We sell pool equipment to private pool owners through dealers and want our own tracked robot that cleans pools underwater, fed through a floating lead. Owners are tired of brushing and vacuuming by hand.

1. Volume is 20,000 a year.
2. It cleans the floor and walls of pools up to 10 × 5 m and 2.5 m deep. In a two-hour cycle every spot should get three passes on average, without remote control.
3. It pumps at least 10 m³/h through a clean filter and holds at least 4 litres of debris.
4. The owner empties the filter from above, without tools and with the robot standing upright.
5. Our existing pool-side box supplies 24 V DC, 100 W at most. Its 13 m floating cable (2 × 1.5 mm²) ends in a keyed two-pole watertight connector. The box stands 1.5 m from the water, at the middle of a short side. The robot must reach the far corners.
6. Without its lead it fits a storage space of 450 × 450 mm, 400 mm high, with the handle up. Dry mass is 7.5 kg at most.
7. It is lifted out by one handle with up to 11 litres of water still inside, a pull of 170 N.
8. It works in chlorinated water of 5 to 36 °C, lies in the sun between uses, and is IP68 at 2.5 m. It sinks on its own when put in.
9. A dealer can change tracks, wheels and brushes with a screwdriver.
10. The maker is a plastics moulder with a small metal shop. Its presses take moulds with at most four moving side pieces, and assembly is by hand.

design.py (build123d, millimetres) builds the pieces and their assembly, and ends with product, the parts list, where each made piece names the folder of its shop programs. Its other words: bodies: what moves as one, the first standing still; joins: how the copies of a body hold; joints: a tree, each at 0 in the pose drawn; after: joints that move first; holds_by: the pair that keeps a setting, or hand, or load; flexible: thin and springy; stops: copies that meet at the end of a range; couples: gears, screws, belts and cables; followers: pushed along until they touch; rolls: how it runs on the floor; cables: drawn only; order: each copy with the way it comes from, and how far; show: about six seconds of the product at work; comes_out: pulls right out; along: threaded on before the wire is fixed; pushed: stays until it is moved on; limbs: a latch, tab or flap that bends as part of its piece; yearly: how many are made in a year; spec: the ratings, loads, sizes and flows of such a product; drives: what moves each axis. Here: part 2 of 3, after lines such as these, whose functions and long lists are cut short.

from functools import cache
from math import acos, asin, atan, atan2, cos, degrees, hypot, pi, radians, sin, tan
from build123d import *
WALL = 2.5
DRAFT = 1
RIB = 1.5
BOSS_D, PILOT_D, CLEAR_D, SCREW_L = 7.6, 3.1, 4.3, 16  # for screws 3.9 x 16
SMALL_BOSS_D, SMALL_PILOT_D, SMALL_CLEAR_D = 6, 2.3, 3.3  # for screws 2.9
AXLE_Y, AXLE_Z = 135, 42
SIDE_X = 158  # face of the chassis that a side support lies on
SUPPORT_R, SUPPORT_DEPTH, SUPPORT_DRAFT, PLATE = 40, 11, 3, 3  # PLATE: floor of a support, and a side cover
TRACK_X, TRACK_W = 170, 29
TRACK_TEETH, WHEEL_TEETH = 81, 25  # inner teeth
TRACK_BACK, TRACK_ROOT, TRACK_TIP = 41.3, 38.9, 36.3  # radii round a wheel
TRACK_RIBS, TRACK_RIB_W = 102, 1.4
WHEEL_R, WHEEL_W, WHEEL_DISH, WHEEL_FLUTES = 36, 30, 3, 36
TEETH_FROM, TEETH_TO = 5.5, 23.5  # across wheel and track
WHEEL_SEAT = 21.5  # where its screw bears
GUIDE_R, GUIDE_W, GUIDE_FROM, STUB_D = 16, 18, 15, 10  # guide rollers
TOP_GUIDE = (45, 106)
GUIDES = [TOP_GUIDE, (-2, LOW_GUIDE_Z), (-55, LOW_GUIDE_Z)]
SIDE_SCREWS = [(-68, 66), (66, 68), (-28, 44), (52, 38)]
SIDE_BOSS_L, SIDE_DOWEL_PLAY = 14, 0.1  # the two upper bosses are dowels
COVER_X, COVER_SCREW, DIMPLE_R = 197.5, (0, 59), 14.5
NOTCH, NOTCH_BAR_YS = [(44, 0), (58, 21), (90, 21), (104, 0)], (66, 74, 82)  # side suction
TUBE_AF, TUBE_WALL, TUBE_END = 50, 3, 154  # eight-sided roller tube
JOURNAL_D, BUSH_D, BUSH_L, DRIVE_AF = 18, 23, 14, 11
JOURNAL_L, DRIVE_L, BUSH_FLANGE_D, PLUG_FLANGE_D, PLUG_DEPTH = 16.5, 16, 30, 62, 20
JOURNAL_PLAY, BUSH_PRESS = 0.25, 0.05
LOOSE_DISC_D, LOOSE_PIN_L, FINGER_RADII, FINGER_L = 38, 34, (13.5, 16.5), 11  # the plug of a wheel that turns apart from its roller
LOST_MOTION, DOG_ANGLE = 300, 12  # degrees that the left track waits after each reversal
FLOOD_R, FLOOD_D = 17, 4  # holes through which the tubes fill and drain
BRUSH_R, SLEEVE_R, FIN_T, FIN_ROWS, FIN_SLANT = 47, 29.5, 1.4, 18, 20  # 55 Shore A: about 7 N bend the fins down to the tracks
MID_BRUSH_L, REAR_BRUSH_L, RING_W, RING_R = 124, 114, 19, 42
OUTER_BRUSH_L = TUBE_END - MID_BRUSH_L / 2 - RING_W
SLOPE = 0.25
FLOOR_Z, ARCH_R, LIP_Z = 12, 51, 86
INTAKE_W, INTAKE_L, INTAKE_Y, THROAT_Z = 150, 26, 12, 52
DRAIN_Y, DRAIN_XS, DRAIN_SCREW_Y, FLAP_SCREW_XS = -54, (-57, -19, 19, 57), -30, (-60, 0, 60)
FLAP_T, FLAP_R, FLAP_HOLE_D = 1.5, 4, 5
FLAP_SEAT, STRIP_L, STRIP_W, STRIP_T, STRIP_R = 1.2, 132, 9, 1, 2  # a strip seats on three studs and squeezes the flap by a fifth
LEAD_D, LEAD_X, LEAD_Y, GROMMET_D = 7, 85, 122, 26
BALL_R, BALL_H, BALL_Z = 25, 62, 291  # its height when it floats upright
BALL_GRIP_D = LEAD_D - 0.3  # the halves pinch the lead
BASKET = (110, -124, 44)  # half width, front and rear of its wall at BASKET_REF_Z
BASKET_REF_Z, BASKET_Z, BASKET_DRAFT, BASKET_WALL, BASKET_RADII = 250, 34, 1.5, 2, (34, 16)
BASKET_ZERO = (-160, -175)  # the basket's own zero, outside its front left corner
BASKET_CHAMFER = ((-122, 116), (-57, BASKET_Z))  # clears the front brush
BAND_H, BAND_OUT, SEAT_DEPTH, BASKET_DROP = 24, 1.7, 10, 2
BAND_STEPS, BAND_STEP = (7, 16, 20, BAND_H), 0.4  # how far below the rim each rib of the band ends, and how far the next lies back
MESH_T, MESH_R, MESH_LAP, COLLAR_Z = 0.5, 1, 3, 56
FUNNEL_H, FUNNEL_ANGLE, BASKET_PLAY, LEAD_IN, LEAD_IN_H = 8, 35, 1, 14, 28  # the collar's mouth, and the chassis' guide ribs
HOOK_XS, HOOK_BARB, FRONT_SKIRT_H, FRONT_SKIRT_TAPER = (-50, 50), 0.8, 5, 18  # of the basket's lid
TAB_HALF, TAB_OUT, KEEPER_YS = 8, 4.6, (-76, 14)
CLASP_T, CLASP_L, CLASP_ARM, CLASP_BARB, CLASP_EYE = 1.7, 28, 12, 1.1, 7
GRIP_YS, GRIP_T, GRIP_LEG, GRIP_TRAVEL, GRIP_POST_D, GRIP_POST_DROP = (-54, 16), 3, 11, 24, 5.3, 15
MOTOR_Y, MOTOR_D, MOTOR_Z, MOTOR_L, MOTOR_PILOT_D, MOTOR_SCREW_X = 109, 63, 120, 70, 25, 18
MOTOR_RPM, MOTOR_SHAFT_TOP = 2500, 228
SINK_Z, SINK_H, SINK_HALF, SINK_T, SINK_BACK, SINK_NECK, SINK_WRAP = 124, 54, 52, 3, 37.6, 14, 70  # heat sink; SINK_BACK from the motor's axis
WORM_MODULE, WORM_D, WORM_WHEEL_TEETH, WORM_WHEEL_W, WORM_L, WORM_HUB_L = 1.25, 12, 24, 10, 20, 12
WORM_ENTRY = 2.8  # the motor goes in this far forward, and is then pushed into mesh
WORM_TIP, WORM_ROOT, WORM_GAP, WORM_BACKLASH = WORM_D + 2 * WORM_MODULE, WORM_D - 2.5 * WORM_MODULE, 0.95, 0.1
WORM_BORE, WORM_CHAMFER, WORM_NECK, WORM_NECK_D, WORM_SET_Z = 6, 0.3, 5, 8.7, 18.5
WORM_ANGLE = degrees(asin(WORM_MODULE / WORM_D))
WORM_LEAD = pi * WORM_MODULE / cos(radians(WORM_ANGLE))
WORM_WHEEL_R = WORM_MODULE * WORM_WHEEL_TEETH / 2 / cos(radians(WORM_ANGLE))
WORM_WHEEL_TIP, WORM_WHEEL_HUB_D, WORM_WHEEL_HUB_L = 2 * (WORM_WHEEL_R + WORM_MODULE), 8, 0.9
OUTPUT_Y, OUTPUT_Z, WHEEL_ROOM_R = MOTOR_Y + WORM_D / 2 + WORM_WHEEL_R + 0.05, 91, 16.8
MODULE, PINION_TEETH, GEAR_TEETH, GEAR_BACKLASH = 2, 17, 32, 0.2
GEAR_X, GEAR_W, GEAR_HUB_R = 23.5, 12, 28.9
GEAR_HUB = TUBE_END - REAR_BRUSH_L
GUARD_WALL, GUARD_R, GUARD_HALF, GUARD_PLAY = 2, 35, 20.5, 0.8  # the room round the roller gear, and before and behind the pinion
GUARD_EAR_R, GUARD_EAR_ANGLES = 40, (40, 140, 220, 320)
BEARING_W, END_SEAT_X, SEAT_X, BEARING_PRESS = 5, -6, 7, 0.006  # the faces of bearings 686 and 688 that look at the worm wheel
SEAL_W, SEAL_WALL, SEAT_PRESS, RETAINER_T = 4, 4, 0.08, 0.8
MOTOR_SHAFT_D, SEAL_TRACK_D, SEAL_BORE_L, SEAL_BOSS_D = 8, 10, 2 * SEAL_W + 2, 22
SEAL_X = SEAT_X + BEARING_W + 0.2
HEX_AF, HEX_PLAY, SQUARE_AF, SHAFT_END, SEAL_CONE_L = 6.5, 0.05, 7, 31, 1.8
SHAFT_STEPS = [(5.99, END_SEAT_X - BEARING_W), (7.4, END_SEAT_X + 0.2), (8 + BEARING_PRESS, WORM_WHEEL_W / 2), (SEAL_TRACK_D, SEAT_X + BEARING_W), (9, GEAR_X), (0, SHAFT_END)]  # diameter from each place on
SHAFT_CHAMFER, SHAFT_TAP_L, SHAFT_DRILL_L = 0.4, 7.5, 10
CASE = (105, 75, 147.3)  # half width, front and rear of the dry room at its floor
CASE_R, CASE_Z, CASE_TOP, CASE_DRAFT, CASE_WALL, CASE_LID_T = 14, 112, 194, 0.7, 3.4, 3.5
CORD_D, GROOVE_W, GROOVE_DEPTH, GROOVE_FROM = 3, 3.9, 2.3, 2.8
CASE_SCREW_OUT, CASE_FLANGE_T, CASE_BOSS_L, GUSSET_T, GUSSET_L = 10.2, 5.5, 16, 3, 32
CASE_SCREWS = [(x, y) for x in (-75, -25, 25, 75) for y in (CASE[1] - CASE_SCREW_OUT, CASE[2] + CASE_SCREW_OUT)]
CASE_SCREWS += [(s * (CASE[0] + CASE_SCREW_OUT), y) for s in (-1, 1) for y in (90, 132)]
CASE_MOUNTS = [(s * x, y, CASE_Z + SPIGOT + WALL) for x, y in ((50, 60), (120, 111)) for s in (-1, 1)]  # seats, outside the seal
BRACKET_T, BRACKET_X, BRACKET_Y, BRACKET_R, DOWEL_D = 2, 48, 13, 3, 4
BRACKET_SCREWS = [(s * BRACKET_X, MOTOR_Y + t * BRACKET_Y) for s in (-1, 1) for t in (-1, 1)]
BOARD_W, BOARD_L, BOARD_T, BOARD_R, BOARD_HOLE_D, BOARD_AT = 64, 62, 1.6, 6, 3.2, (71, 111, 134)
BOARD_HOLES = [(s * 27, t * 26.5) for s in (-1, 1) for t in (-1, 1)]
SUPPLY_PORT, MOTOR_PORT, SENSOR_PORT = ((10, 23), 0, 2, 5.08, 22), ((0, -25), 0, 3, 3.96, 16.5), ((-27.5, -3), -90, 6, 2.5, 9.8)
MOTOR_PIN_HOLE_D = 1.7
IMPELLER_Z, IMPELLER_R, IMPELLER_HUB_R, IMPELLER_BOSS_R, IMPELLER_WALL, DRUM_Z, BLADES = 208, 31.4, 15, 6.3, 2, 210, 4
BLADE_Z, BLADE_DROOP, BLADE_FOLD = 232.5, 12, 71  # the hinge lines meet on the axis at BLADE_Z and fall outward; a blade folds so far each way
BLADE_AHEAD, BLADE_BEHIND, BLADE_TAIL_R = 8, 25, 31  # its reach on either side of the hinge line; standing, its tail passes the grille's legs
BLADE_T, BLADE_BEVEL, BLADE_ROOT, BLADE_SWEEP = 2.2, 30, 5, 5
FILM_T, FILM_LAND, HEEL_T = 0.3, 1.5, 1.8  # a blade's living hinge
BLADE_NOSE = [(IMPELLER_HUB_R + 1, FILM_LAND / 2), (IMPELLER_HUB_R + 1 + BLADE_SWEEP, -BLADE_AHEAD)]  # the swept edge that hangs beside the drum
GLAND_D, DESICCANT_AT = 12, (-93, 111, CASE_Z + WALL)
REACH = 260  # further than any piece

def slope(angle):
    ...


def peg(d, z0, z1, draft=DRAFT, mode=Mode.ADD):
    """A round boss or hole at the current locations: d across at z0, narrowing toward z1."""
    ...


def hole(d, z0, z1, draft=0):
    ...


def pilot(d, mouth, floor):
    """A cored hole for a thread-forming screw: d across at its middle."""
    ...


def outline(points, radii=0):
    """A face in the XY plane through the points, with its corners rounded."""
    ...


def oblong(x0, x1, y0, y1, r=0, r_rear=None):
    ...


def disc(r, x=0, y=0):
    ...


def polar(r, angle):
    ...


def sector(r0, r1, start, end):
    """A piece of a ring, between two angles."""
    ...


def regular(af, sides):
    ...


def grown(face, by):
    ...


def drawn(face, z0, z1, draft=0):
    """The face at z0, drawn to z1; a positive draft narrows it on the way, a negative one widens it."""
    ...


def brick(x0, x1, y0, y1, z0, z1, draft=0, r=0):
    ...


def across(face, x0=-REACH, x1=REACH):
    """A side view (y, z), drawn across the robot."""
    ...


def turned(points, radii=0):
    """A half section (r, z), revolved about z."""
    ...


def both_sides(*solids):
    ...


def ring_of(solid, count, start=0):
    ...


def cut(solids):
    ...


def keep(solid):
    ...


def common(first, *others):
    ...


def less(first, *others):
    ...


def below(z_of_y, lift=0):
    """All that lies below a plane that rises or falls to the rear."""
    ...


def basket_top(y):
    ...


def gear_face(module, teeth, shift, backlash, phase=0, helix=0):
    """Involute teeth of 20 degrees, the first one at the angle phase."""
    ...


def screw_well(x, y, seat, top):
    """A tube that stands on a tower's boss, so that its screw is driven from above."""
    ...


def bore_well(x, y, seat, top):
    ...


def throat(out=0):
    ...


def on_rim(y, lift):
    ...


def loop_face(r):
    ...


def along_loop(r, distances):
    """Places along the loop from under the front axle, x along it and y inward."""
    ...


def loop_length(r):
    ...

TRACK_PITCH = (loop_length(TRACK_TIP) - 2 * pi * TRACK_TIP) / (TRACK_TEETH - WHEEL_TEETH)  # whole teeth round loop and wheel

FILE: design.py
def make_track():
    pitch_r, outside = WHEEL_TEETH * TRACK_PITCH / (2 * pi), loop_length(TRACK_BACK)
    with BuildPart() as track:
        with BuildSketch():
            add(loop_face(TRACK_BACK))
            with Locations(along_loop(TRACK_BACK, [outside * (k + 0.5) / TRACK_RIBS for k in range(TRACK_RIBS)])):
                Rectangle(TRACK_RIB_W, 2 * (AXLE_Z - TRACK_BACK))
            add(loop_face(TRACK_TIP), mode=Mode.SUBTRACT)
        extrude(amount=TRACK_W)
        # Pockets for the wheels' teeth, closed at both edges so that the track can't run off, and sloped there so that it strips off its core
        floor, mouth = pitch_r - TRACK_ROOT, pitch_r - TRACK_TIP + 0.6
        ends = TEETH_FROM - 0.3, TEETH_TO + 0.3
        pocket = drawn(oblong(-2.8, 2.8, -ends[1], -ends[0]), floor, mouth, -18).rotate(Axis.X, -90)
        cut([pocket.moved(place) for place in along_loop(pitch_r, [2 * AXLE_Y + TRACK_PITCH * k for k in range(TRACK_TEETH)])])
    return track.part


def make_wheel():
    middle, seat_r = (TEETH_FROM + TEETH_TO) / 2, 4.1
    dish = [(WHEEL_R - 3, WHEEL_W), (14, WHEEL_W - WHEEL_DISH + 0.6), (seat_r + 0.1, WHEEL_W - WHEEL_DISH)]
    with BuildPart() as wheel:
        add(turned([(WHEEL_R - 2, 0), (WHEEL_R - 0.15, 0), (WHEEL_R, middle), (WHEEL_R - 0.15, WHEEL_W - 0.6), (WHEEL_R - 0.7, WHEEL_W), *dish, (seat_r, WHEEL_SEAT), (CLEAR_D / 2, WHEEL_SEAT),
                    (CLEAR_D / 2, 3), (7.7, 3), (7.9, WHEEL_W - WHEEL_DISH - 2.2), (14, WHEEL_W - WHEEL_DISH - 2), (WHEEL_R - 2.3, WHEEL_W - 2.8)]))
        cut(drawn(regular(DRIVE_AF + 0.2, 6), WHEEL_SEAT - WALL, 2, -0.5))
        tooth = outline([(WHEEL_R - 1, -2.7), (TRACK_ROOT - 0.2, -1.8), (TRACK_ROOT - 0.2, 1.8), (WHEEL_R - 1, 2.7)])
        add(ring_of(drawn(tooth, middle, TEETH_TO, 0.6).fuse(drawn(tooth, middle, TEETH_FROM, 0.6)), WHEEL_TEETH, -90))
        # Radial flutes in the face
        flute = drawn(outline([(16, -0.75), (31, -1.5), (31, 1.5), (16, 0.75)]), -0.9, 2, -20)
        cut(ring_of(flute.moved(Pos(14, 0, WHEEL_W - WHEEL_DISH + 0.6) * Rot(Y=-degrees(atan2(WHEEL_DISH - 0.6, WHEEL_R - 17))) * Pos(-14, 0, 0)), WHEEL_FLUTES))
    return wheel.part


def make_guide_roller():
    bore, half = STUB_D / 2 + 0.2, GUIDE_W / 2
    quarter = [(bore, 0), (bore + 0.1, half), (bore + 2, half), (bore + 2.2, 1), (GUIDE_R - 2.2, 1), (GUIDE_R - 2, half), (GUIDE_R - 0.1, half), (GUIDE_R, 0)]
    with BuildPart() as roller:
        add(turned(quarter + [(r, -z) for r, z in quarter[-2:0:-1]]))
    return roller.part


AXLES = [(-AXLE_Y, AXLE_Z), (AXLE_Y, AXLE_Z)]
COVER_FACE = COVER_X - SIDE_X
POST_TOP = COVER_FACE - 7


def bush_lugs(play=0):
    return ring_of(brick(BUSH_D / 2 - 1, BUSH_D / 2 + 1.2 + play, -1.5 - play, 1.5 + play, -0.5, 2.4 + play), 3, 90)


def make_side_support():
    with BuildPart() as support:
        add(drawn(loop_face(SUPPORT_R), SUPPORT_DEPTH, 0, SUPPORT_DRAFT))
        fillet(support.edges().group_by(Axis.Z)[0], 3.5)
        with BuildPart(mode=Mode.SUBTRACT) as room:
            add(drawn(loop_face(SUPPORT_R - WALL), SUPPORT_DEPTH + 1, PLATE, SUPPORT_DRAFT))
            fillet(room.edges().group_by(Axis.Z)[0], 1.2)
        # Ribs, bush housings, guide stubs, screw cups and the cover's post
        ribs = [((s * (AXLE_Y - 12.5), AXLE_Z + t * 4), (s * 14, AXLE_Z + t * 13)) for s in (-1, 1) for t in (-1, 1)] + [((22, 3), (22, 117))]
        for a, b in ribs:
            add(brick(0, hypot(b[0] - a[0], b[1] - a[1]), -RIB / 2, RIB / 2, 1, 8, DRAFT).moved(Pos(*a) * Rot(Z=degrees(atan2(b[1] - a[1], b[0] - a[0])))))
        with Locations(AXLES):
            peg(BUSH_D + 6, 1, BUSH_L)
            hole(BUSH_D - BUSH_PRESS, 0, BUSH_L + 1, 0.5)
            hole(BUSH_D + 1, 0, 1, 45)
            cut(bush_lugs(0.15))
        with Locations(GUIDES):
            peg(STUB_D + 3, GUIDE_FROM, 1, -DRAFT)
            peg(STUB_D, GUIDE_FROM, GUIDE_FROM + GUIDE_W + 1, 0.5)
            hole(STUB_D - 3.8, GUIDE_FROM + GUIDE_W + 2, GUIDE_FROM - 1, 0.5)
            hole(STUB_D - 1.4, GUIDE_FROM - 3, -1, -DRAFT)
        with Locations(SIDE_SCREWS):
            peg(BOSS_D + 4.6, SIDE_BOSS_L + WALL, 1, -DRAFT)
            hole(CLEAR_D, 10, 20)
        # The rear upper cup fits its boss all round, the front one only in height, and the lower two are wide
        seat = BOSS_D + 0.4 - 2 * (SIDE_BOSS_L + 0.6) * slope(DRAFT) + SIDE_DOWEL_PLAY
        cups = [oblong(-seat / 2 - 0.2, seat / 2 + 0.2, -seat / 2, seat / 2, seat / 2 - 0.1), disc(seat / 2), disc(seat / 2 + 0.2), disc(seat / 2 + 0.2)]
        cut([drawn(cup, SIDE_BOSS_L + 0.1, -1, -DRAFT).moved(Pos(*place)) for cup, place in zip(cups, SIDE_SCREWS)])
        with Locations(COVER_SCREW):
            peg(BOSS_D, POST_TOP, 1, -2.5)
            pilot(PILOT_D, POST_TOP + 1, POST_TOP - 14.5)
            hole(4.6, POST_TOP - 16.5, -1, -2.5)
        cut(drawn(outline(NOTCH).moved(Pos(Y=-3)), PLATE + 0.01, SUPPORT_DEPTH + 1, -DRAFT))
        cut(drawn(outline(NOTCH).moved(Pos(Y=-3)), -1, PLATE + 0.01))
    return support.part


def make_side_cover():
    back = COVER_FACE - PLATE
    with BuildPart() as cover:
        with BuildSketch(Plane.XY.offset(back)):
            add(loop_face(TRACK_TIP - 0.4))
            with Locations(AXLES):
                Circle(WHEEL_R + 0.6, mode=Mode.SUBTRACT)
            with Locations((0, 60)):
                Rectangle(2 * (AXLE_Y - 12), 160, mode=Mode.INTERSECT)
            add(outline(NOTCH, [0, 3, 3, 0]), mode=Mode.SUBTRACT)
        extrude(amount=PLATE)
        add([brick(y - 1, y + 1, AXLE_Z - TRACK_TIP + 2, NOTCH[1][1] + 1, back, back + 1.8, 2) for y in NOTCH_BAR_YS])
        # A round recess over each guide roller; behind it a peg steadies the stub
        with Locations(GUIDES):
            peg(2 * DIMPLE_R, back + 0.01, back - 2.2, 35)
            hole(2 * DIMPLE_R - 0.4, COVER_FACE + 0.01, COVER_FACE - 2.4, 45)
            peg(STUB_D - 4.1, back - 2, back - 8)
            hole(2.4, back - 9, back - 2)
        with Locations(TOP_GUIDE):
            hole(3, COVER_FACE - 2, COVER_FACE - 3, 10)
        with Locations(COVER_SCREW):
            peg(12, back + 0.01, POST_TOP, 2)
            hole(7.8, POST_TOP + WALL, COVER_FACE + 1, -DRAFT)
            hole(CLEAR_D, POST_TOP - 1, COVER_FACE)
    return cover.part


def make_left_side_support():
    with BuildPart() as support:
        add(make_side_support().mirror(Plane.YZ))
    return support.part


def make_left_side_cover():
    with BuildPart() as cover:
        add(make_side_cover().mirror(Plane.YZ))
    return cover.part


def make_bush():
    with BuildPart() as bush:
        peg(BUSH_D, 0, BUSH_L, 0.5)
        peg(BUSH_FLANGE_D, 0, -1.2, 0)
        add(bush_lugs())
        hole(JOURNAL_D + JOURNAL_PLAY, -1.3, BUSH_L + 1, 0.5)
        hole(JOURNAL_D + 1.2, -1.2, 0, 45)
    return bush.part


# ---------------------------------------------------------------- rollers (z: along the axle)
def make_roller_tube():
    with BuildPart() as tube:
        with BuildSketch():
            add(regular(TUBE_AF, 8))
            add(regular(TUBE_AF - 2 * TUBE_WALL, 8), mode=Mode.SUBTRACT)
        extrude(amount=TUBE_END, both=True)
    return tube.part


def plug_cup():
    """A flange, and the skirt that goes into the tube."""
    return [drawn(disc(PLUG_FLANGE_D / 2), 0, WALL), drawn(regular(TUBE_AF - 2 * TUBE_WALL - 0.1, 8), 0, -PLUG_DEPTH, 0.5)]


def add_journal(mouth):
    """The journal and the hexagon that carries a wheel, cored from the mouth."""
    shoulder = WALL + JOURNAL_L
    peg(JOURNAL_D, WALL, shoulder, 0.5)
    add(drawn(regular(DRIVE_AF + 0.25, 6), shoulder, shoulder + DRIVE_L, 0.5))
    hole(JOURNAL_D - 6.6, shoulder - 3.5, mouth, -DRAFT)
    pilot(PILOT_D, shoulder + DRIVE_L + 1, shoulder - 4)


def make_end_plug():
    with BuildPart() as plug:
        add(plug_cup())
        cut(drawn(regular(TUBE_AF - 2 * TUBE_WALL - 4.9, 8), 0, -PLUG_DEPTH - 1, -0.5))
        add_journal(-1)
        with PolarLocations(FLOOD_R, 4, 45):
            hole(FLOOD_D, -1, WALL + 1)
    return plug.part


# Steering: one wheel of each roller sits on a loose plug, so that the right track turns with the rear roller and the left track with the front one.
# Only the dog of the drive sleeve joins the two. After each reversal the right track runs 0.2 m alone, which turns the robot by about 20 degrees.
def make_loose_plug():
    with BuildPart() as plug:
        peg(LOOSE_DISC_D, 0, WALL, 0)
        peg(JOURNAL_D, 0, -LOOSE_PIN_L, 0.5)
        add_journal(-LOOSE_PIN_L - 1)
        add(drawn(sector(*FINGER_RADII, LOST_MOTION + DOG_ANGLE / 2 - 360, -DOG_ANGLE / 2), 0, -FINGER_L, 0.5))
    return plug.part


def make_idler_sleeve():
    floor = WALL - PLUG_DEPTH
    with BuildPart() as cup:
        add(plug_cup())
        cut(drawn(regular(LOOSE_DISC_D + 1.2, 8), WALL, floor, 0.5))
        for end in (-0.1, -LOOSE_PIN_L):
            peg(JOURNAL_D + 2 * WALL, floor - 1, end, 0.5)
        hole(JOURNAL_D + JOURNAL_PLAY, 0, -LOOSE_PIN_L - 1, 0.5)
        hole(JOURNAL_D + 1.4, 0, -1, 45)
        with PolarLocations(sum(FINGER_RADII) / 2, 4, 45):
            hole(FLOOD_D, -PLUG_DEPTH - 1, floor + 1)
    return cup.part


def make_drive_sleeve():
    with BuildPart() as cup:
        add(make_idler_sleeve())
        add(drawn(sector(JOURNAL_D / 2 + 1.5, LOOSE_DISC_D / 2 + 1.5, -DOG_ANGLE / 2, DOG_ANGLE / 2), WALL - PLUG_DEPTH - 1, -1, 0.5))
    return cup.part


def sleeve(length):
    return less(drawn(disc(SLEEVE_R), -length / 2, length / 2), drawn(regular(TUBE_AF, 8), -length, length))


def fin(z0, z1):
    """A blade that thins toward its tip."""
    return drawn(outline([(SLEEVE_R - 2, -FIN_T / 2 - 0.15), (BRUSH_R, -FIN_T / 2 + 0.15), (BRUSH_R, FIN_T / 2 - 0.15), (SLEEVE_R - 2, FIN_T / 2 + 0.15)]), z0, z1)


def straight_brush(length):
    end, third = length / 2 - 2, length / 3
    with BuildPart() as brush:
        add(sleeve(length))
        for row, gaps in enumerate(([-third / 2, third / 2], [-third, 0, third])):
            starts, ends = [-end] + [g + 1 for g in gaps], [g - 1 for g in gaps] + [end]
            add([s for a, b in zip(starts, ends) for s in ring_of(fin(a, b), FIN_ROWS // 2, 360 / FIN_ROWS * row - 90)])
    return brush.part


def make_middle_brush():
    return straight_brush(MID_BRUSH_L)


def make_rear_brush():
    return straight_brush(REAR_BRUSH_L)


def outer_brush(hand):
    length = OUTER_BRUSH_L / 2 - 1.4
    span = length / cos(radians(FIN_SLANT))
    blade = common(fin(-span / 2, span / 2).rotate(Axis.X, hand * FIN_SLANT), drawn(disc(BRUSH_R), -span, span))
    with BuildPart() as brush:
        add(sleeve(OUTER_BRUSH_L))
        for column in (-1, 1):
            add(ring_of(blade.moved(Pos(Z=column * OUTER_BRUSH_L / 4)), FIN_ROWS, column * 90 / FIN_ROWS))
    return brush.part


def make_right_brush():
    return outer_brush(-1)


def make_left_brush():
    return outer_brush(1)


def make_grip_ring():
    with BuildPart() as ring:
        with BuildSketch():
            Circle(RING_R)
            add(regular(TUBE_AF, 8), mode=Mode.SUBTRACT)
        extrude(amount=RING_W / 2, both=True)
    return ring.part


MESH_ANGLE = degrees(atan2(OUTPUT_Z - AXLE_Z, OUTPUT_Y - AXLE_Y))  # from the rear axle toward the pinion


GEAR_MIDDLE = GEAR_X + GEAR_W / 2


def make_roller_gear():
    inner_end = 2 * GEAR_MIDDLE - GEAR_HUB
    with BuildPart() as gear:
        # The teeth are drafted both ways from their middle, which also crowns them
        teeth = gear_face(MODULE, GEAR_TEETH, 0, GEAR_BACKLASH, MESH_ANGLE + 180 / GEAR_TEETH)
        add([drawn(teeth, GEAR_MIDDLE, end, 0.6) for end in (GEAR_X, GEAR_X + GEAR_W)])
        for end in (GEAR_HUB, inner_end):
            peg(2 * GEAR_HUB_R, GEAR_MIDDLE, end, 0.7)
        for end in (GEAR_HUB + 1, inner_end - 1):
            cut(drawn(regular(TUBE_AF + 0.05, 8), GEAR_MIDDLE, end, -0.5))
        # Four prongs pass under the gearbox, and space the two rear brushes
        add(ring_of(brick(TUBE_AF / 2 + 0.15, GEAR_HUB_R - 1, -7, 7, inner_end, -GEAR_HUB, 0.5), 4))
    return gear.part


# The guard shuts both spur gears in, against grit and fingers; it rides on the roller gear's hub, and the gearbox's nose keeps it upright (x: to the rear, y: up)
GUARD_BACK, GUARD_SEAM, GUARD_TOP = GEAR_X - GUARD_PLAY - GUARD_WALL, GEAR_X + GEAR_W + GUARD_PLAY, CASE_Z - 0.6
GUARD_EARS = [(AXLE_Y + y, AXLE_Z + z) for y, z in (polar(GUARD_EAR_R, angle) for angle in GUARD_EAR_ANGLES)]


def guard_room(wall, end):
    """From the seam to end: a drum round the roller gear and a chimney round the pinion."""
    half = GUARD_HALF + wall
    return [drawn(disc(GUARD_R + wall, AXLE_Y, AXLE_Z), GUARD_SEAM, end, DRAFT), brick(OUTPUT_Y - half, OUTPUT_Y + half, AXLE_Z, CASE_Z + 5, GUARD_SEAM, end, DRAFT)]


def add_guard_body(end):
    """The outside, with its ears; above the brush's arch the chassis' collar is the chimney's rear wall."""
    add(guard_room(GUARD_WALL, end))
    keep(drawn(disc(ARCH_R - 0.6, AXLE_Y, AXLE_Z), GUARD_SEAM, end, DRAFT).fuse(brick(100, OUTPUT_Y + GUARD_HALF - 0.6, AXLE_Z, GUARD_TOP, GUARD_SEAM, end, DRAFT)))
    r = SMALL_BOSS_D / 2 + 0.3
    ear = drawn(outline([(GUARD_R, -r), (GUARD_EAR_R + r, -r), (GUARD_EAR_R + r, r), (GUARD_R, r)], [0, r - 0.2, r - 0.2, 0]), GUARD_SEAM, end, DRAFT)
    add([ear.moved(Pos(AXLE_Y, AXLE_Z) * Rot(Z=angle)) for angle in GUARD_EAR_ANGLES])
    with Locations((AXLE_Y, AXLE_Z)):
        hole(2 * GEAR_HUB_R + 0.5, 0, 50)


def guard_lip(play=0):
    """Three arcs between the ears, by which the cover laps over the cup."""
    middle = GUARD_R + GUARD_WALL / 2
    arcs = [sector(middle - play, middle + GUARD_WALL / 2 + play, a + 8 - 5 * play, b - 8 + 5 * play) for a, b in zip(GUARD_EAR_ANGLES[1:], GUARD_EAR_ANGLES[2:] + (GUARD_EAR_ANGLES[0] + 360,))]
    return [drawn(arc, GUARD_SEAM, GUARD_SEAM - 1.2 - play).moved(Pos(AXLE_Y, AXLE_Z)) for arc in arcs]


def make_gear_guard():
    with BuildPart() as guard:
        add_guard_body(GUARD_BACK)
        cut(guard_room(0, GUARD_BACK + GUARD_WALL))
        cut(drawn(u_face(NOSE_R + 0.3, CASE_Z), GUARD_BACK - 1, GUARD_BACK + GUARD_WALL + 0.1))
        cut(guard_lip(0.1))
        with Locations(GUARD_EARS):
            pilot(SMALL_PILOT_D, GUARD_SEAM + 1, GUARD_BACK + GUARD_WALL)
    return guard.part


def make_guard_cover():
    with BuildPart() as cover:
        add_guard_body(GUARD_SEAM + GUARD_WALL)
        add(guard_lip())
        with Locations(GUARD_EARS):
            hole(SMALL_CLEAR_D, GUARD_SEAM - 1, GUARD_SEAM + GUARD_WALL + 1)
    return cover.part


# ---------------------------------------------------------------- motor block
def case_face(out=0):
    half, front, rear = CASE
    return oblong(-half - out, half + out, front - out, rear + out, CASE_R + out)


def u_face(r, z):
    """Seen from the side: a U round the output shaft, reaching up to z."""
    lean = (z - OUTPUT_Z) * slope(0.6)
    return outline([(OUTPUT_Y - r, OUTPUT_Z), (OUTPUT_Y + r, OUTPUT_Z), (OUTPUT_Y + r + lean, z), (OUTPUT_Y - r - lean, z)]).fuse(disc(r, OUTPUT_Y, OUTPUT_Z)).clean().face()


def pouch(r, x0, x1, z):
    return common(across(u_face(r, z)), brick(x0, x1, 100, 160, z, OUTPUT_Z - r - 1, 0.6))


def gearbox_room(wall=0):
    """Packed with grease. Its round floor cradles the worm wheel within 0.5 of the axis, until the shaft is pushed through."""
    top = CASE_Z + WALL + 0.1 - wall * 0.5
    half, r = wall - END_SEAT_X, WORM_TIP / 2 + 1 + wall
    return [pouch(WHEEL_ROOM_R + wall, -half, half, top), drawn(oblong(-r, r, MOTOR_Y - WORM_ENTRY - r, MOTOR_Y + r, r - 0.5), OUTPUT_Z - WORM_L / 2 - 2 - wall, top, -0.6)]


MOUTH_X, BORE_END_X = SEAL_X + SEAL_BORE_L, END_SEAT_X - BEARING_W - 1.2
NOSE_R = SEAL_TRACK_D / 2 + SEAL_WALL + 2.7


def shaft_bore():
    """Three seats, each wider than the one before, with a shoulder and a lead-in: bearing 686, with a relief behind its inner ring, bearing 688, and two seals 10 x 18."""
    end, main, seal = ((d - SEAT_PRESS) / 2 for d in (13, 16, SEAL_TRACK_D + 2 * SEAL_WALL))
    return turned([(0, BORE_END_X), (5.3, BORE_END_X), (5.3, END_SEAT_X - BEARING_W), (end, END_SEAT_X - BEARING_W), (end, END_SEAT_X - 0.4), (7, END_SEAT_X + 0.6), (7, SEAT_X), (main, SEAT_X),
                   (main, SEAL_X - 0.6), (main + 0.35, SEAL_X), (seal, SEAL_X), (seal, MOUTH_X - 0.6), (seal + 0.7, MOUTH_X + 0.6), (0, MOUTH_X + 0.6)]).moved(OUTPUT_AT)


def gusset(x, y):
    """It ties a screw boss to the wall, so that the O-ring's push doesn't bend the flange."""
    half, front, rear = CASE
    angle = 180 if y < front else 0 if y > rear else -90 if x > 0 else 90
    wall = CASE_WALL / 2 - CASE_SCREW_OUT
    side_view = outline([(wall, CASE_TOP), (0, CASE_TOP), (0, CASE_TOP - CASE_BOSS_L), (wall, CASE_TOP - GUSSET_L)])
    return common(across(side_view), brick(-GUSSET_T / 2, GUSSET_T / 2, -20, 20, CASE_TOP, CASE_TOP - GUSSET_L, DRAFT)).moved(Pos(x, y) * Rot(Z=angle))


def make_motor_case():
    floor, flange = CASE_Z + WALL, CASE_TOP - CASE_FLANGE_T
    with BuildPart() as case:
        add(drawn(case_face(CASE_WALL), CASE_Z, CASE_TOP, -CASE_DRAFT))
        add(drawn(case_face(GROOVE_FROM + GROOVE_W + 2), CASE_TOP, flange, DRAFT))
        with Locations(CASE_SCREWS):
            peg(BOSS_D, CASE_TOP, CASE_TOP - CASE_BOSS_L)
        add([gusset(x, y) for x, y in CASE_SCREWS])
        add(gearbox_room(WALL))
        add([pouch(NOSE_R, 4, MOUTH_X + 0.2, CASE_Z + 1), pouch(9.2, BORE_END_X - 2.7, -4, CASE_Z + 1)])
        # Four screw wells, each on a web
        for x, y, seat in CASE_MOUNTS:
            add(screw_well(x, y, seat, CASE_TOP))
            x0, x1, y0, y1 = (x - 1.6, x + 1.6, y, CASE[1]) if y < CASE[1] else (x, x * CASE[0] / abs(x), y - 1.6, y + 1.6)
            add(brick(x0, x1, y0, y1, flange + 1, CASE_Z, 0.5))
            bore_well(x, y, seat, CASE_TOP + 1)
        with Locations(BRACKET_SCREWS):
            peg(SMALL_BOSS_D, CASE_Z + 1, CASE_Z - 4.5)
        cut(drawn(case_face(), floor, CASE_TOP + 1, -CASE_DRAFT))
        cut(gearbox_room())
        cut([less(brick(x0, x1, OUTPUT_Y - r, OUTPUT_Y + r, floor + 0.1, OUTPUT_Z, DRAFT), across(disc(r + 2.2, OUTPUT_Y, OUTPUT_Z)))
             for x0, x1, r in ((SEAT_X + 1.6, MOUTH_X - WALL, NOSE_R - 2.2), (BORE_END_X - 0.2, END_SEAT_X - 2, 7))])
        cut(less(drawn(case_face(GROOVE_FROM + GROOVE_W), CASE_TOP - GROOVE_DEPTH, CASE_TOP + 1), drawn(case_face(GROOVE_FROM), CASE_Z, CASE_TOP + 2)))
        cut(shaft_bore())
        # Posts for motor bracket and board; their holes are blind
        with Locations(BRACKET_SCREWS):
            peg(SMALL_BOSS_D, floor - 1, MOTOR_Z - BRACKET_T)
            pilot(SMALL_PILOT_D, MOTOR_Z, MOTOR_Z - 10.3)
        with Locations((-BRACKET_X, MOTOR_Y), (BRACKET_X, MOTOR_Y)):
            peg(DOWEL_D, floor - 1, MOTOR_Z + 0.5, 0.5)
        with Locations([(BOARD_AT[0] + x, BOARD_AT[1] + y) for x, y in BOARD_HOLES]):
            peg(SMALL_BOSS_D - 0.4, BOARD_AT[2], floor - 1, -0.6)
            pilot(SMALL_PILOT_D, BOARD_AT[2] + 1, floor + 1)
        with Locations(CASE_SCREWS):
            pilot(PILOT_D, CASE_TOP + 1, CASE_TOP - 14)
    return case.part


OUTPUT_AT = Pos(0, OUTPUT_Y, OUTPUT_Z) * Plane.YZ.location
SEAL_Z = CASE_TOP + CASE_LID_T

def make_motor_cover():
    seal_bore = MOTOR_SHAFT_D + 2 * SEAL_WALL - SEAT_PRESS
    with BuildPart() as cover:
        with BuildSketch(Plane.XY.offset(CASE_TOP)):
            add(case_face(GROOVE_FROM + GROOVE_W + 2))
            with Locations(CASE_SCREWS):
                Circle(BOSS_D / 2 + 0.2)
        extrude(amount=CASE_LID_T)
        add(less(drawn(case_face(0.6), CASE_TOP, CASE_TOP - 3, 3), drawn(case_face(-1.4), CASE_TOP - 4, CASE_TOP + 1)))
        add([brick(x - 0.9, x + 0.9, CASE[1] - 2, CASE[2] + 2, SEAL_Z - 1, SEAL_Z + 5, DRAFT) for x in (-90, -66, -42, 42, 66)])
        with Locations((0, MOTOR_Y)):
            peg(SEAL_BOSS_D, SEAL_Z - 1, SEAL_Z + SEAL_BORE_L)
            peg(MOTOR_PILOT_D + 4.4, CASE_TOP, CASE_TOP - 3, 0)
            hole(MOTOR_PILOT_D + 0.15, CASE_TOP - 4, CASE_TOP)
            hole(seal_bore, SEAL_Z, SEAL_Z + SEAL_BORE_L)
            hole(seal_bore + 0.7, SEAL_Z + SEAL_BORE_L, SEAL_Z + SEAL_BORE_L - 1, 30)
            hole(10, CASE_TOP - 1, SEAL_Z + 1)
        with Locations(CASE_SCREWS):
            hole(CLEAR_D, CASE_TOP - 1, SEAL_Z + 1)
        with Locations((LEAD_X, LEAD_Y)):
            hole(GLAND_D + 0.2, CASE_TOP - 1, SEAL_Z + 1)
    return cover.part


BRACKET_W, BRACKET_L, BRACKET_SLOT_W = 2 * BRACKET_X + 11, 2 * BRACKET_Y + 11, DOWEL_D + 0.1
BRACKET_HOLES = [(0, 0, MOTOR_PILOT_D + 0.1), *((s * MOTOR_SCREW_X, 0, 4.5) for s in (-1, 1)), *((x, y - MOTOR_Y, SMALL_CLEAR_D) for x, y in BRACKET_SCREWS)]


def make_motor_bracket():
    with BuildPart() as bracket:
        with BuildSketch():
            RectangleRounded(BRACKET_W, BRACKET_L, BRACKET_R)
            for x, y, d in BRACKET_HOLES:
                with Locations((x, y)):
                    Circle(d / 2, mode=Mode.SUBTRACT)
            # The slots' front ends meet the case's dowels, and so set the worm's centre distance
            with Locations([(s * BRACKET_X, WORM_ENTRY / 2) for s in (-1, 1)]):
                SlotCenterToCenter(WORM_ENTRY, BRACKET_SLOT_W, rotation=90, mode=Mode.SUBTRACT)
        extrude(amount=BRACKET_T)
    return bracket.part


def sink_section():
    """A saddle on the motor's can, and a flange that faces the case's rear wall."""
    r = MOTOR_D / 2 + 0.1
    edge_y = SINK_HALF / slope(SINK_WRAP)
    wedge = outline([(0, 0), (SINK_HALF, edge_y), (0, 99), (-SINK_HALF, edge_y)])
    with BuildSketch() as section:
        Circle(r + SINK_T)
        add(wedge, mode=Mode.INTERSECT)
        add([oblong(-SINK_NECK, SINK_NECK, r - SINK_T - 1, SINK_BACK), oblong(-SINK_HALF, SINK_HALF, SINK_BACK - SINK_T, SINK_BACK)])
        Circle(r, mode=Mode.SUBTRACT)
        fillet(section.vertices(), 1.2)
    return section.sketch.face()


def make_heat_sink():
    """Of the 13 W that the motor loses and the worm's 6 W it leads two thirds to the water, and holds the can about 40 K above it."""
    with BuildPart() as sink:
        extrude(sink_section(), amount=SINK_H, dir=(0, 0, 1))
    return sink.part


def make_worm():
    start, end = -WORM_L / 2, WORM_L / 2
    flank = (WORM_TIP / 2 + 0.2 - WORM_ROOT / 2) * slope(20)
    gap = outline([(WORM_ROOT / 2, -WORM_GAP / 2), (WORM_TIP / 2 + 0.2, -WORM_GAP / 2 - flank), (WORM_TIP / 2 + 0.2, WORM_GAP / 2 + flank), (WORM_ROOT / 2, WORM_GAP / 2)])
    groove = Solid.sweep(gap.moved(Plane.XZ.location), Wire([Edge.make_helix(WORM_LEAD, WORM_LEAD, WORM_ROOT / 2)]), is_frenet=True)
    with BuildPart() as worm:
        peg(WORM_TIP, start, end, 0)
        for k in range(-4, 4):
            add(groove.moved(Pos(Z=k * WORM_LEAD)), mode=Mode.SUBTRACT, clean=False)
        peg(WORM_NECK_D, end, end + WORM_NECK, 0)
        peg(WORM_TIP, end + WORM_NECK, end + WORM_HUB_L, 0)
        hole(WORM_BORE, start - 1, end + WORM_HUB_L + 1)
        hole(WORM_BORE + 2 * WORM_CHAMFER, start, start + 1, 45)
        hole(WORM_BORE + 2 * WORM_CHAMFER, end + WORM_HUB_L, end + WORM_HUB_L - 1, 45)
        with Locations(Plane((0, 0, WORM_SET_Z), z_dir=(1, 0, 0))):
            hole(4, 0, 10)
    return worm.part


def make_worm_wheel():
    """Its teeth bear 25 MPa at the rated torque, and about 120 in a jam with the pump dry. They are hobbed without a throat, and bed in"""
    half = WORM_WHEEL_W / 2
    twist = degrees((WORM_WHEEL_W + 2) * slope(WORM_ANGLE) / WORM_WHEEL_R)
    teeth = gear_face(WORM_MODULE, WORM_WHEEL_TEETH, 0, WORM_BACKLASH, -twist / 2, WORM_ANGLE).moved(Pos(Z=-half - 1))
    with BuildPart() as wheel:
        add(Solid.extrude_linear_with_rotation(teeth, (0, 0, 0), (0, 0, WORM_WHEEL_W + 2), twist))
        keep(drawn(disc(20), -half, half))
        # It lies between a step of the shaft and, with this hub, the end bearing's inner ring
        peg(WORM_WHEEL_HUB_D + 2 * WORM_WHEEL_HUB_L, -half, -half - WORM_WHEEL_HUB_L, 45)
        cut(drawn(regular(HEX_AF + HEX_PLAY, 6), -WORM_WHEEL_W, WORM_WHEEL_W).rotate(Axis.Z, 90))
    return wheel.part


def shaft_profile():
    """Half section (r, z): end journal, hexagon, bearing seat, seal track with its lead-in cone, and square."""
    (end, start), (hexagon, hex_z), (seat, seat_z), (track, track_z), (square, square_z), (_, stop) = ((d / 2, z) for d, z in SHAFT_STEPS)
    c = SHAFT_CHAMFER
    return [(end - c, start), (end, start + c), (end, hex_z), (hexagon, hex_z + hexagon - end), (hexagon, seat_z), (seat, seat_z + seat - hexagon), (seat, track_z),
            (track, track_z), (track, square_z - SEAL_CONE_L), (square, square_z), (square, stop - c), (square - c, stop)]


def make_output_shaft():
    """Bearing 688 is pressed on from the inner end, so that nothing passes over the seal track but the seals."""
    profile = shaft_profile()
    with BuildPart() as shaft:
        add(turned([(0, profile[0][1]), *profile, (0, SHAFT_END)]))
        cut(ring_of(brick(HEX_AF / 2, 6, -6, 6, END_SEAT_X, WORM_WHEEL_W / 2), 6, 90))
        cut(ring_of(brick(SQUARE_AF / 2, 6, -6, 6, GEAR_X, SHAFT_END + 1), 4))
        hole(3, SHAFT_END - SHAFT_TAP_L, SHAFT_END + 1)
        cut(turned([(0, SHAFT_END), (1.25, SHAFT_END), (1.25, SHAFT_END - SHAFT_DRILL_L + 1.25 * slope(20)), (0, SHAFT_END - SHAFT_DRILL_L)]))
    return shaft.part


PINION_SEAT_X = SHAFT_END + 2  # where its screw bears


def make_pinion():
    with BuildPart() as pinion:
        add(drawn(gear_face(MODULE, PINION_TEETH, 0, GEAR_BACKLASH, MESH_ANGLE + 180), GEAR_X, GEAR_X + GEAR_W))
        cut([turned([(7.6, GEAR_MIDDLE + s * 1.4), (11.6, GEAR_MIDDLE + s * 1.4), (11.8, GEAR_MIDDLE + s * 7), (7.4, GEAR_MIDDLE + s * 7)]) for s in (-1, 1)])
        cut(drawn(regular(SQUARE_AF + 0.08, 4), SHAFT_END, GEAR_X - 1, -0.5))
        hole(3.3, SHAFT_END - 1, PINION_SEAT_X + 1)
        hole(7, PINION_SEAT_X, GEAR_X + GEAR_W + 1, -DRAFT)
    return pinion.part


def on_hinges(solid, lift=0):
    """A shape drawn with x along a blade's hinge line and y up the standing blade, put at each blade."""
    return ring_of(solid.moved(Pos(Z=BLADE_Z + lift) * Rot(Y=BLADE_DROOP) * Plane.XZ.location), BLADES, 45)


def valleys(flank, depth, lift=0):
    """The room over four valleys, whose floors lie so deep under the hinge lines and whose flanks rise at that angle."""
    reach = 2 * IMPELLER_HUB_R
    edge = reach * slope(flank) - depth
    return on_hinges(across(outline([(-depth, 0), (edge, reach), (reach, reach), (reach, -reach), (edge, -reach)]), -1, reach), lift)


def under_roof(solid, lift=0):
    return less(solid, *valleys(BLADE_DROOP - DRAFT, FILM_LAND / 2, lift))


def make_impeller_hub():
    """A drum, open below, with a rib between each two blades: the seat of one or the other."""
    top = BLADE_Z + 10
    ribs = ring_of(brick(BLADE_ROOT, IMPELLER_HUB_R - 0.3, -1.2, 1.2, BLADE_Z - 2, top, DRAFT), BLADES)
    with BuildPart() as hub:
        add(under_roof(drawn(disc(IMPELLER_HUB_R), BLADE_Z, DRUM_Z, 0.5)))
        add(less(Compound(ribs), *valleys(90 - BLADE_FOLD, BLADE_T / 2 / sin(radians(BLADE_FOLD)))))
        cut(less(under_roof(drawn(disc(IMPELLER_HUB_R - IMPELLER_WALL), DRUM_Z, top, DRAFT), -WALL), drawn(disc(IMPELLER_BOSS_R), DRUM_Z, top, -DRAFT)))
        cut(drawn(shaft_flat(0.04), MOTOR_SHAFT_TOP, IMPELLER_Z, -0.5))
        hole(CLEAR_D, MOTOR_SHAFT_TOP - 1, top)
        hole(8.5, MOTOR_SHAFT_TOP + WALL, top, -DRAFT)
    return hub.part


def make_blade():
    """A flat plate, bevelled all round; along its hinge it has a blunt heel, which bears on the drum."""
    def tip(ahead):
        """A point of the edge that runs along the bowl when the blade is folded."""
        down, aside = polar(ahead, BLADE_FOLD)
        return ((IMPELLER_R ** 2 - aside ** 2) ** 0.5 + down * sin(radians(BLADE_DROOP))) / cos(radians(BLADE_DROOP)), -ahead

    foot, bevel = FILM_LAND / 2, (HEEL_T - FILM_T) / 2 / slope(BLADE_BEVEL)
    tail_angle = degrees(asin(BLADE_BEHIND / BLADE_TAIL_R))
    level, tail = polar(IMPELLER_R, BLADE_DROOP), polar(BLADE_TAIL_R, tail_angle)
    inner = Wire.make_polygon([tail, (BLADE_ROOT, BLADE_BEHIND), (BLADE_ROOT, foot), *BLADE_NOSE, tip(BLADE_AHEAD)], close=False)
    outer = [Edge.make_three_point_arc(tip(BLADE_AHEAD), tip(BLADE_AHEAD / 2), tip(0)), Edge.make_line(tip(0), level),
             Edge.make_three_point_arc(level, polar((IMPELLER_R + BLADE_TAIL_R) / 2, (BLADE_DROOP + tail_angle) / 2), tail)]
    face = Face(Wire([*inner.edges(), *outer]))
    face = face if face.normal_at().Z > 0 else -face
    heel = [oblong(BLADE_ROOT + x, IMPELLER_HUB_R, foot + y, foot + 2 * bevel).outer_wire().moved(Pos(Z=z)) for x, y, z in ((0, 0, FILM_T / 2), (bevel, 0.2, HEEL_T / 2))]
    with BuildPart() as blade:
        add(drawn(face, 0, FILM_T / 2))
        add(drawn(face, FILM_T / 2, BLADE_T / 2, 90 - BLADE_BEVEL))
        add(Solid.make_loft(heel, ruled=True))
        mirror(about=Plane.XY)
    return blade.part


def make_impeller():
    """Four blades on living hinges, drawn standing, as they are moulded.

    The water lays them back on their seats, so that they are pitched to pump upward whichever way the motor turns.
    """
    film = brick(BLADE_ROOT, IMPELLER_HUB_R, -FILM_LAND, FILM_LAND / 2, -FILM_T / 2, FILM_T / 2)
    with BuildPart() as impeller:
        add(make_impeller_hub())
        add(on_hinges(film) + on_hinges(make_blade()))
    return impeller.part


def shaft_flat(play=0):
    return disc(4 + play).intersect(oblong(-5, 3 + play, -5, 5)).face()


def make_board():
    with BuildPart() as board:
        with BuildSketch():
            RectangleRounded(BOARD_W, BOARD_L, BOARD_R)
            with Locations(BOARD_HOLES):
                Circle(BOARD_HOLE_D / 2, mode=Mode.SUBTRACT)
            with Locations(poles(MOTOR_PORT)):
                Circle(MOTOR_PIN_HOLE_D / 2, mode=Mode.SUBTRACT)
        extrude(amount=BOARD_T)
    return board.part


# ---------------------------------------------------------------- filter basket
def basket_face(out=0):
    half, front, rear = BASKET
    return oblong(-half - out, half + out, front - out, rear + out, BASKET_RADII[0] + out, BASKET_RADII[1] + out)


def basket_taper(out, z0, z1=275):
    return drawn(basket_face(out + (z1 - BASKET_REF_Z) * slope(BASKET_DRAFT)), z1, z0, BASKET_DRAFT)


def basket_body(wall=0):
    (y0, z0), (y1, z1) = BASKET_CHAMFER
    lift = wall * hypot(1, (z0 - z1) / (y1 - y0))
    return less(basket_taper(-wall, BASKET_Z + wall), across(outline([(2 * y0 - y1, 2 * z0 - z1 + lift), (y1 + (y1 - y0) / 4, z1 - (z0 - z1) / 4 + lift), (2 * y0 - y1, 0)])))


def wall_planes():
    """The inner faces of the front, rear, right and left walls: x along the wall, y up it, z outward."""
    half, front, rear = BASKET
    lean = radians(BASKET_DRAFT)
    def plane(reach, nx, ny):
        reach -= BASKET_WALL + BASKET_REF_Z * tan(lean)
        return Plane((reach * nx, reach * ny, 0), x_dir=(-ny, nx, 0), z_dir=(nx * cos(lean), ny * cos(lean), -sin(lean)))
    return plane(-front, 0, -1), plane(rear, 0, 1), plane(half, 1, 0), plane(half, -1, 0)


def window_top(y):
    return basket_top(y) - BAND_H - 6


FRONT_WINDOWS = [[(s * a, 124), (s * b, 124), (s * b, window_top(BASKET[1])), (s * a, window_top(BASKET[1]))] for s in (-1, 1) for a, b in ((14, 41), (45, 72))]
REAR_WINDOWS = [[(x + 2, a), (x + 43, a), (x + 43, b), (x + 2, b)] for x in (-90, -45, 0, 45) for a, b in ((46, 130), (134, window_top(BASKET[2])))]
SIDE_WINDOWS = [[(a, 134), (b, 134), (b, window_top(b)), (a, window_top(a))] for a, b in ((-86, -33), (-29, 24))]
SIDE_WINDOWS += [[(-86, 92), (-50, 46), (-33, 46), (-33, 130), (-86, 130)], [(-29, 46), (24, 46), (24, 130), (-29, 130)]]
FRONT_MESH = [(-75, 121), (75, 121), (75, window_top(BASKET[1]) + MESH_LAP), (-75, window_top(BASKET[1]) + MESH_LAP)]
REAR_MESH = [(-91, 43), (91, 43), (91, window_top(BASKET[2]) + MESH_LAP), (-91, window_top(BASKET[2]) + MESH_LAP)]
SIDE_MESH = [(-89, 91), (-51.5, 43), (27, 43), (27, window_top(27) + MESH_LAP), (-89, window_top(-89) + MESH_LAP)]
TOP_MESH = [(-102, -78), (102, -78), (102, 78), (-102, 78)]
TOP_MESH_RADII = [28, 28, 10, 10]
BASKET_MID_Y = (BASKET[1] + BASKET[2]) / 2
TOP_MESH_AT = on_rim(BASKET_MID_Y, -BASKET_DROP - BASKET_WALL)


def mesh_panel(points, radii=MESH_R):
    with BuildPart() as panel:
        extrude(outline(points, radii), amount=MESH_T)
    return panel.part


def make_front_mesh():
    return mesh_panel(FRONT_MESH)


def make_rear_mesh():
    return mesh_panel(REAR_MESH)


def make_side_mesh():
    return mesh_panel(SIDE_MESH)


def make_top_mesh():
    return mesh_panel(TOP_MESH, TOP_MESH_RADII)


def mesh_places():
    front, rear, right, left = wall_planes()
    return front.location, rear.location, right.location, left.location * Pos(Z=MESH_T) * Rot(Y=180)


def basket_meshes():
    return [m.moved(p) for m, p in zip((make_front_mesh(), make_rear_mesh(), make_side_mesh(), make_side_mesh()), mesh_places())]


def basket_windows(depth=4):
    """For each wall, the prisms of its windows."""
    front, rear, right, _ = wall_planes()
    def radii(window):
        return [2, 2, 16, 2] if window in FRONT_WINDOWS[1::2] else 2
    sets = [[drawn(outline(w, radii(w)), -0.01, depth).moved(p.location) for w in windows] for windows, p in ((FRONT_WINDOWS, front), (REAR_WINDOWS, rear), (SIDE_WINDOWS, right))]
    return sets + [[s.mirror(Plane.YZ) for s in sets[2]]]


def band_x(z):
    return BASKET[0] + BAND_OUT + (z - BASKET_REF_Z) * slope(BASKET_DRAFT)


HOOK_Z = basket_top(BASKET[2]) - SEAT_DEPTH + 3  # upper edge of the windows that the lid hooks into
HOOK_Y = BASKET[2] + BAND_OUT - BASKET_WALL + (HOOK_Z - BASKET_REF_Z) * slope(BASKET_DRAFT)
TAB_Z = basket_top(BASKET[1] + 2) - BASKET_WALL  # underside of the lid's tab
CLASP_Y = BASKET[1] - BAND_OUT - (TAB_Z - BASKET_REF_Z) * slope(BASKET_DRAFT) - 0.3  # inner face of the clasp that hangs from it
CLASP_Z = TAB_Z - CLASP_ARM  # lower edge of the clasp's eye


def hook_windows():
    return [brick(x - 8, x + 8, HOOK_Y - 0.2, HOOK_Y + 4, HOOK_Z - 2.6, HOOK_Z) for x in HOOK_XS]


def tab_notch():
    return brick(-TAB_HALF - 0.5, TAB_HALF + 0.5, BASKET[1] - 8, BASKET[1] + 3, TAB_Z - 0.3, 220, -3)


def clasp_barb():
    """Its underside is one ramp of 45 degrees from the wall to its crest; about 10 N under the tab lift the clasp over it."""
    wall, crest = CLASP_Y + 1.6, CLASP_Y - 0.1 - CLASP_BARB
    low = CLASP_Z + 0.1 + CLASP_BARB
    return across(outline([(wall, low - (wall - crest)), (crest, low), (crest, low + 0.4), (wall, low + 5)]), 0.6 - CLASP_EYE / 2, CLASP_EYE / 2 - 0.6)


def funnel(wall=0):
    """The mouth of the inlet collar, which finds the throat from 7 away."""
    return drawn(throat(2.6 + wall), BASKET_Z + FUNNEL_H + 0.4 * wall, BASKET_Z + wall / 2 - 0.1, -FUNNEL_ANGLE)


GRIP_POSTS = [(y, basket_top(y) - GRIP_POST_DROP) for y in GRIP_YS]
INLET_SCREW_Y = INTAKE_Y - INTAKE_L / 2 - 6.8


def basket_frame():
    with BuildPart() as basket:
        add(basket_body())
        for k, depth in enumerate(BAND_STEPS):
            add(less(basket_taper(BAND_OUT - k * BAND_STEP, 170), below(basket_top, -depth)))
        keep(below(basket_top))
        cut(basket_body(BASKET_WALL))
        cut(less(basket_taper(BAND_OUT - BASKET_WALL, 170), below(basket_top, -SEAT_DEPTH)))
        # Inlet collar with the bosses of its flap
        add([drawn(throat(4.4), COLLAR_Z, BASKET_Z + 1, -DRAFT), funnel(BASKET_WALL)])
        with Locations([(x, INLET_SCREW_Y) for x in FLAP_SCREW_XS]):
            peg(SMALL_BOSS_D, COLLAR_Z, BASKET_Z + 1, -0.6)
            peg(FLAP_HOLE_D, COLLAR_Z - 0.5, COLLAR_Z + FLAP_SEAT)
            pilot(SMALL_PILOT_D, COLLAR_Z + 2, BASKET_Z + FUNNEL_H + 1)
        cut([drawn(throat(2.45), COLLAR_Z + 0.01, BASKET_Z - 1, -DRAFT), funnel()])
        cut([w for windows in basket_windows() for w in windows])
        cut(basket_meshes())
        # Windows, barb and notch for the lid's hooks, clasp and tab; posts and guides for the handles
        cut([*hook_windows(), tab_notch()])
        add(clasp_barb())
        for y, z in GRIP_POSTS:
            face = band_x(z)
            add(both_sides(across(disc(GRIP_POST_D / 2, y, z), face - 1, face + GRIP_T + 0.5)))
            add(both_sides(*(brick(face - 1.6, face + 2.4, y + s * (GRIP_LEG / 2 + 0.25), y + s * (GRIP_LEG / 2 + 1.9), z - 6, z + 11) for s in (-1, 1))))
            cut(both_sides(across(disc(SMALL_PILOT_D / 2, y, z), face - 3.1, face + 6)))
    return basket.part


def make_basket():
    with BuildPart() as basket:
        add(basket_frame().moved(Pos(*BASKET_ZERO).inverse()))
    return basket.part


BASKET_LID_PIP = (0, BASKET[2] - 2.2, basket_top(BASKET[2]))  # where it is filled


def make_basket_lid():
    half, front, rear = BASKET
    edge = BAND_OUT - BASKET_WALL - 0.3

    def level(depth, setback):
        """The skirt's outside at a depth below the top, with its front set back."""
        face = oblong(-half, half, front + setback, rear, *BASKET_RADII)
        taper = drawn(grown(face, edge + (275 - BASKET_REF_Z) * slope(BASKET_DRAFT)), 275, 190, BASKET_DRAFT)
        return common(taper, below(basket_top, -depth)).faces().sort_by(Axis.Z)[-1].outer_wire()

    with BuildPart() as lid:
        # The front of the skirt is short and tapered, since it swings forward as the lid opens
        add(Solid.make_loft([level(0, 0), level(BASKET_WALL, 0), level(SEAT_DEPTH, (SEAT_DEPTH - BASKET_WALL) * slope(FRONT_SKIRT_TAPER))], ruled=True))
        cut(brick(-REACH, REACH, -REACH, REACH, 190, basket_top(front) - FRONT_SKIRT_H))
        cut(common(drawn(basket_face(edge - 2.8), 190, 260, 0.5), below(basket_top, -BASKET_WALL)))
        # Eight windows, and the half-round finger pads
        field = oblong(-99, 99, -75, 75, 25, 7).cut(*(oblong(x - 2.2, x + 2.2, -90, 90) for x in (-50, 0, 50)), oblong(-110, 110, -2.2, 2.2), disc(13, 0, -77), disc(14, -97, 73), disc(14, 97, 73))
        cut([Solid.extrude(f.moved(TOP_MESH_AT * Pos(Z=-0.01)), (0, 0, 4)) for f in field.faces()])
        cut(make_top_mesh().moved(TOP_MESH_AT))
        with Locations(BASKET_LID_PIP[:2]):
            peg(2.6, BASKET_LID_PIP[2] - 1.5, BASKET_LID_PIP[2])
        cut(both_sides(less(brick(38, 62, front + 3, front + 5.5, 200, 220, -DRAFT, 1), below(basket_top, -0.8))))
        # Two hooks at the rear
        y, z = HOOK_Y, HOOK_Z
        hook = outline([(y - 1, z - 0.1), (y, z - 0.1), (y + HOOK_BARB, z - 0.2), (y + HOOK_BARB, z - 1), (y - 0.4, z - 2.5), (y - 1, z - 2.5)])
        add([across(hook, x - 7, x + 7) for x in HOOK_XS])
        # The tab, and the clasp with its eye and three grip ribs
        add(brick(-TAB_HALF, TAB_HALF, front - TAB_OUT, front + 2.5, TAB_Z, TAB_Z + BASKET_WALL, DRAFT))
        tip = TAB_Z - CLASP_L
        add(brick(-TAB_HALF, TAB_HALF, CLASP_Y - CLASP_T - 0.1, CLASP_Y, TAB_Z, tip, 0.5))
        cut(brick(-CLASP_EYE / 2, CLASP_EYE / 2, CLASP_Y - 3, CLASP_Y + 1, CLASP_Z, CLASP_Z + CLASP_EYE))
        add([brick(x - 0.8, x + 0.8, CLASP_Y - CLASP_T - 1, CLASP_Y - 1, tip + 6, tip, 0.5) for x in (-4, 0, 4)])
    return lid.part


def make_basket_handle():
    """Flat, x to the rear and y up; it slides on two posts of the basket."""
    (y0, z0), (y1, z1) = GRIP_POSTS
    half, bar = GRIP_LEG / 2, GRIP_POST_DROP + 9
    with BuildPart() as handle:
        with BuildSketch():
            add(outline([(y0 - half, z0 - GRIP_TRAVEL - 6), (y0 + half, z0 - GRIP_TRAVEL - 6), (y0 + half, z0 + bar - 7 + half * SLOPE), (y1 - half, z1 + bar - 7 - half * SLOPE), (y1 - half, z1 - GRIP_TRAVEL - 6),
                         (y1 + half, z1 - GRIP_TRAVEL - 6), (y1 + half, z1 + bar + half * SLOPE), (y0 - half, z0 + bar - half * SLOPE)], [2, 2, 2, 2, 2, 2, 4, 4]))
            with Locations([(y, z - GRIP_TRAVEL / 2) for y, z in GRIP_POSTS]):
                SlotCenterToCenter(GRIP_TRAVEL - 0.2, GRIP_POST_D + 0.3, rotation=90, mode=Mode.SUBTRACT)
        extrude(amount=GRIP_T)
    return handle.part


INLET_FLAP = (81, INLET_SCREW_Y - 6, INTAKE_Y + INTAKE_L / 2 + 5, INLET_SCREW_Y)  # half width, front, rear, screws
DRAIN_FLAP = (80, DRAIN_Y - 17, DRAIN_SCREW_Y + 6, DRAIN_SCREW_Y)


def flap(half, front, rear, screw_y):
    with BuildPart() as sheet:
        with BuildSketch():
            add(oblong(-half, half, front, rear, FLAP_R))
            with Locations([(x, screw_y) for x in FLAP_SCREW_XS]):
                Circle(FLAP_HOLE_D / 2, mode=Mode.SUBTRACT)
        extrude(amount=FLAP_T)
    return sheet.part


def make_inlet_flap():
    return flap(*INLET_FLAP)


def make_drain_flap():
    return flap(*DRAIN_FLAP)


def make_flap_strip():
    with BuildPart() as strip:
        with BuildSketch():
            RectangleRounded(STRIP_L, STRIP_W, STRIP_R)
            with Locations([(x, 0) for x in FLAP_SCREW_XS]):
                Circle(SMALL_CLEAR_D / 2, mode=Mode.SUBTRACT)
        extrude(amount=STRIP_T)
    return strip.part


# ---------------------------------------------------------------- ball float (y: along the lead, z: out of the seam)
BALL_SCREWS = [(s * 17, t * 15) for s in (-1, 1) for t in (-1, 1)]
BALL_PILOTS = [(x, y) for x, y in BALL_SCREWS if x > 0]
BALL_SEATS = [(x, y) for x, y in BALL_SCREWS if x < 0]


def egg(wall=0):
    r, h = BALL_R - wall, BALL_H / 2 - wall
    arc = Edge.make_ellipse(r, h, start_angle=-90, end_angle=90) if r >= h else Edge.make_ellipse(h, r, start_angle=0, end_angle=180).rotate(Axis.Z, -90)
    return Solid.revolve(Face(Wire([arc, Edge.make_line(arc @ 1, arc @ 0)])), 360, Axis.Y)


def make_float_half():
    with BuildPart() as half:
        add(egg())
        cut(egg(2))
        cut(brick(-40, 40, -40, 40, -40, 0))
        with Locations(BALL_PILOTS):
            peg(SMALL_BOSS_D - 0.2, 0, BALL_R, -DRAFT)
            pilot(SMALL_PILOT_D, -1, 9.5)
        with Locations(BALL_SEATS):
            peg(9, 0, BALL_R, -DRAFT)
            hole(6, 2, 30, -DRAFT)
            hole(SMALL_CLEAR_D, -1, 3)
        keep(egg())
        with Locations(Plane.XZ):
            hole(BALL_GRIP_D, -40, 40)
    return half.part


def make_float_core():
    with BuildPart() as core:
        add(common(egg(2.4), drawn(oblong(-11.5, 11.5, -40, 40), -40, 40)))
        # A slit from the bore to one side lets it slip over the wired lead
        cut(brick(0, 12, -40, 40, -0.6, 0.6))
        with Locations(Plane.XZ):
            hole(LEAD_D, -40, 40)
    return core.part
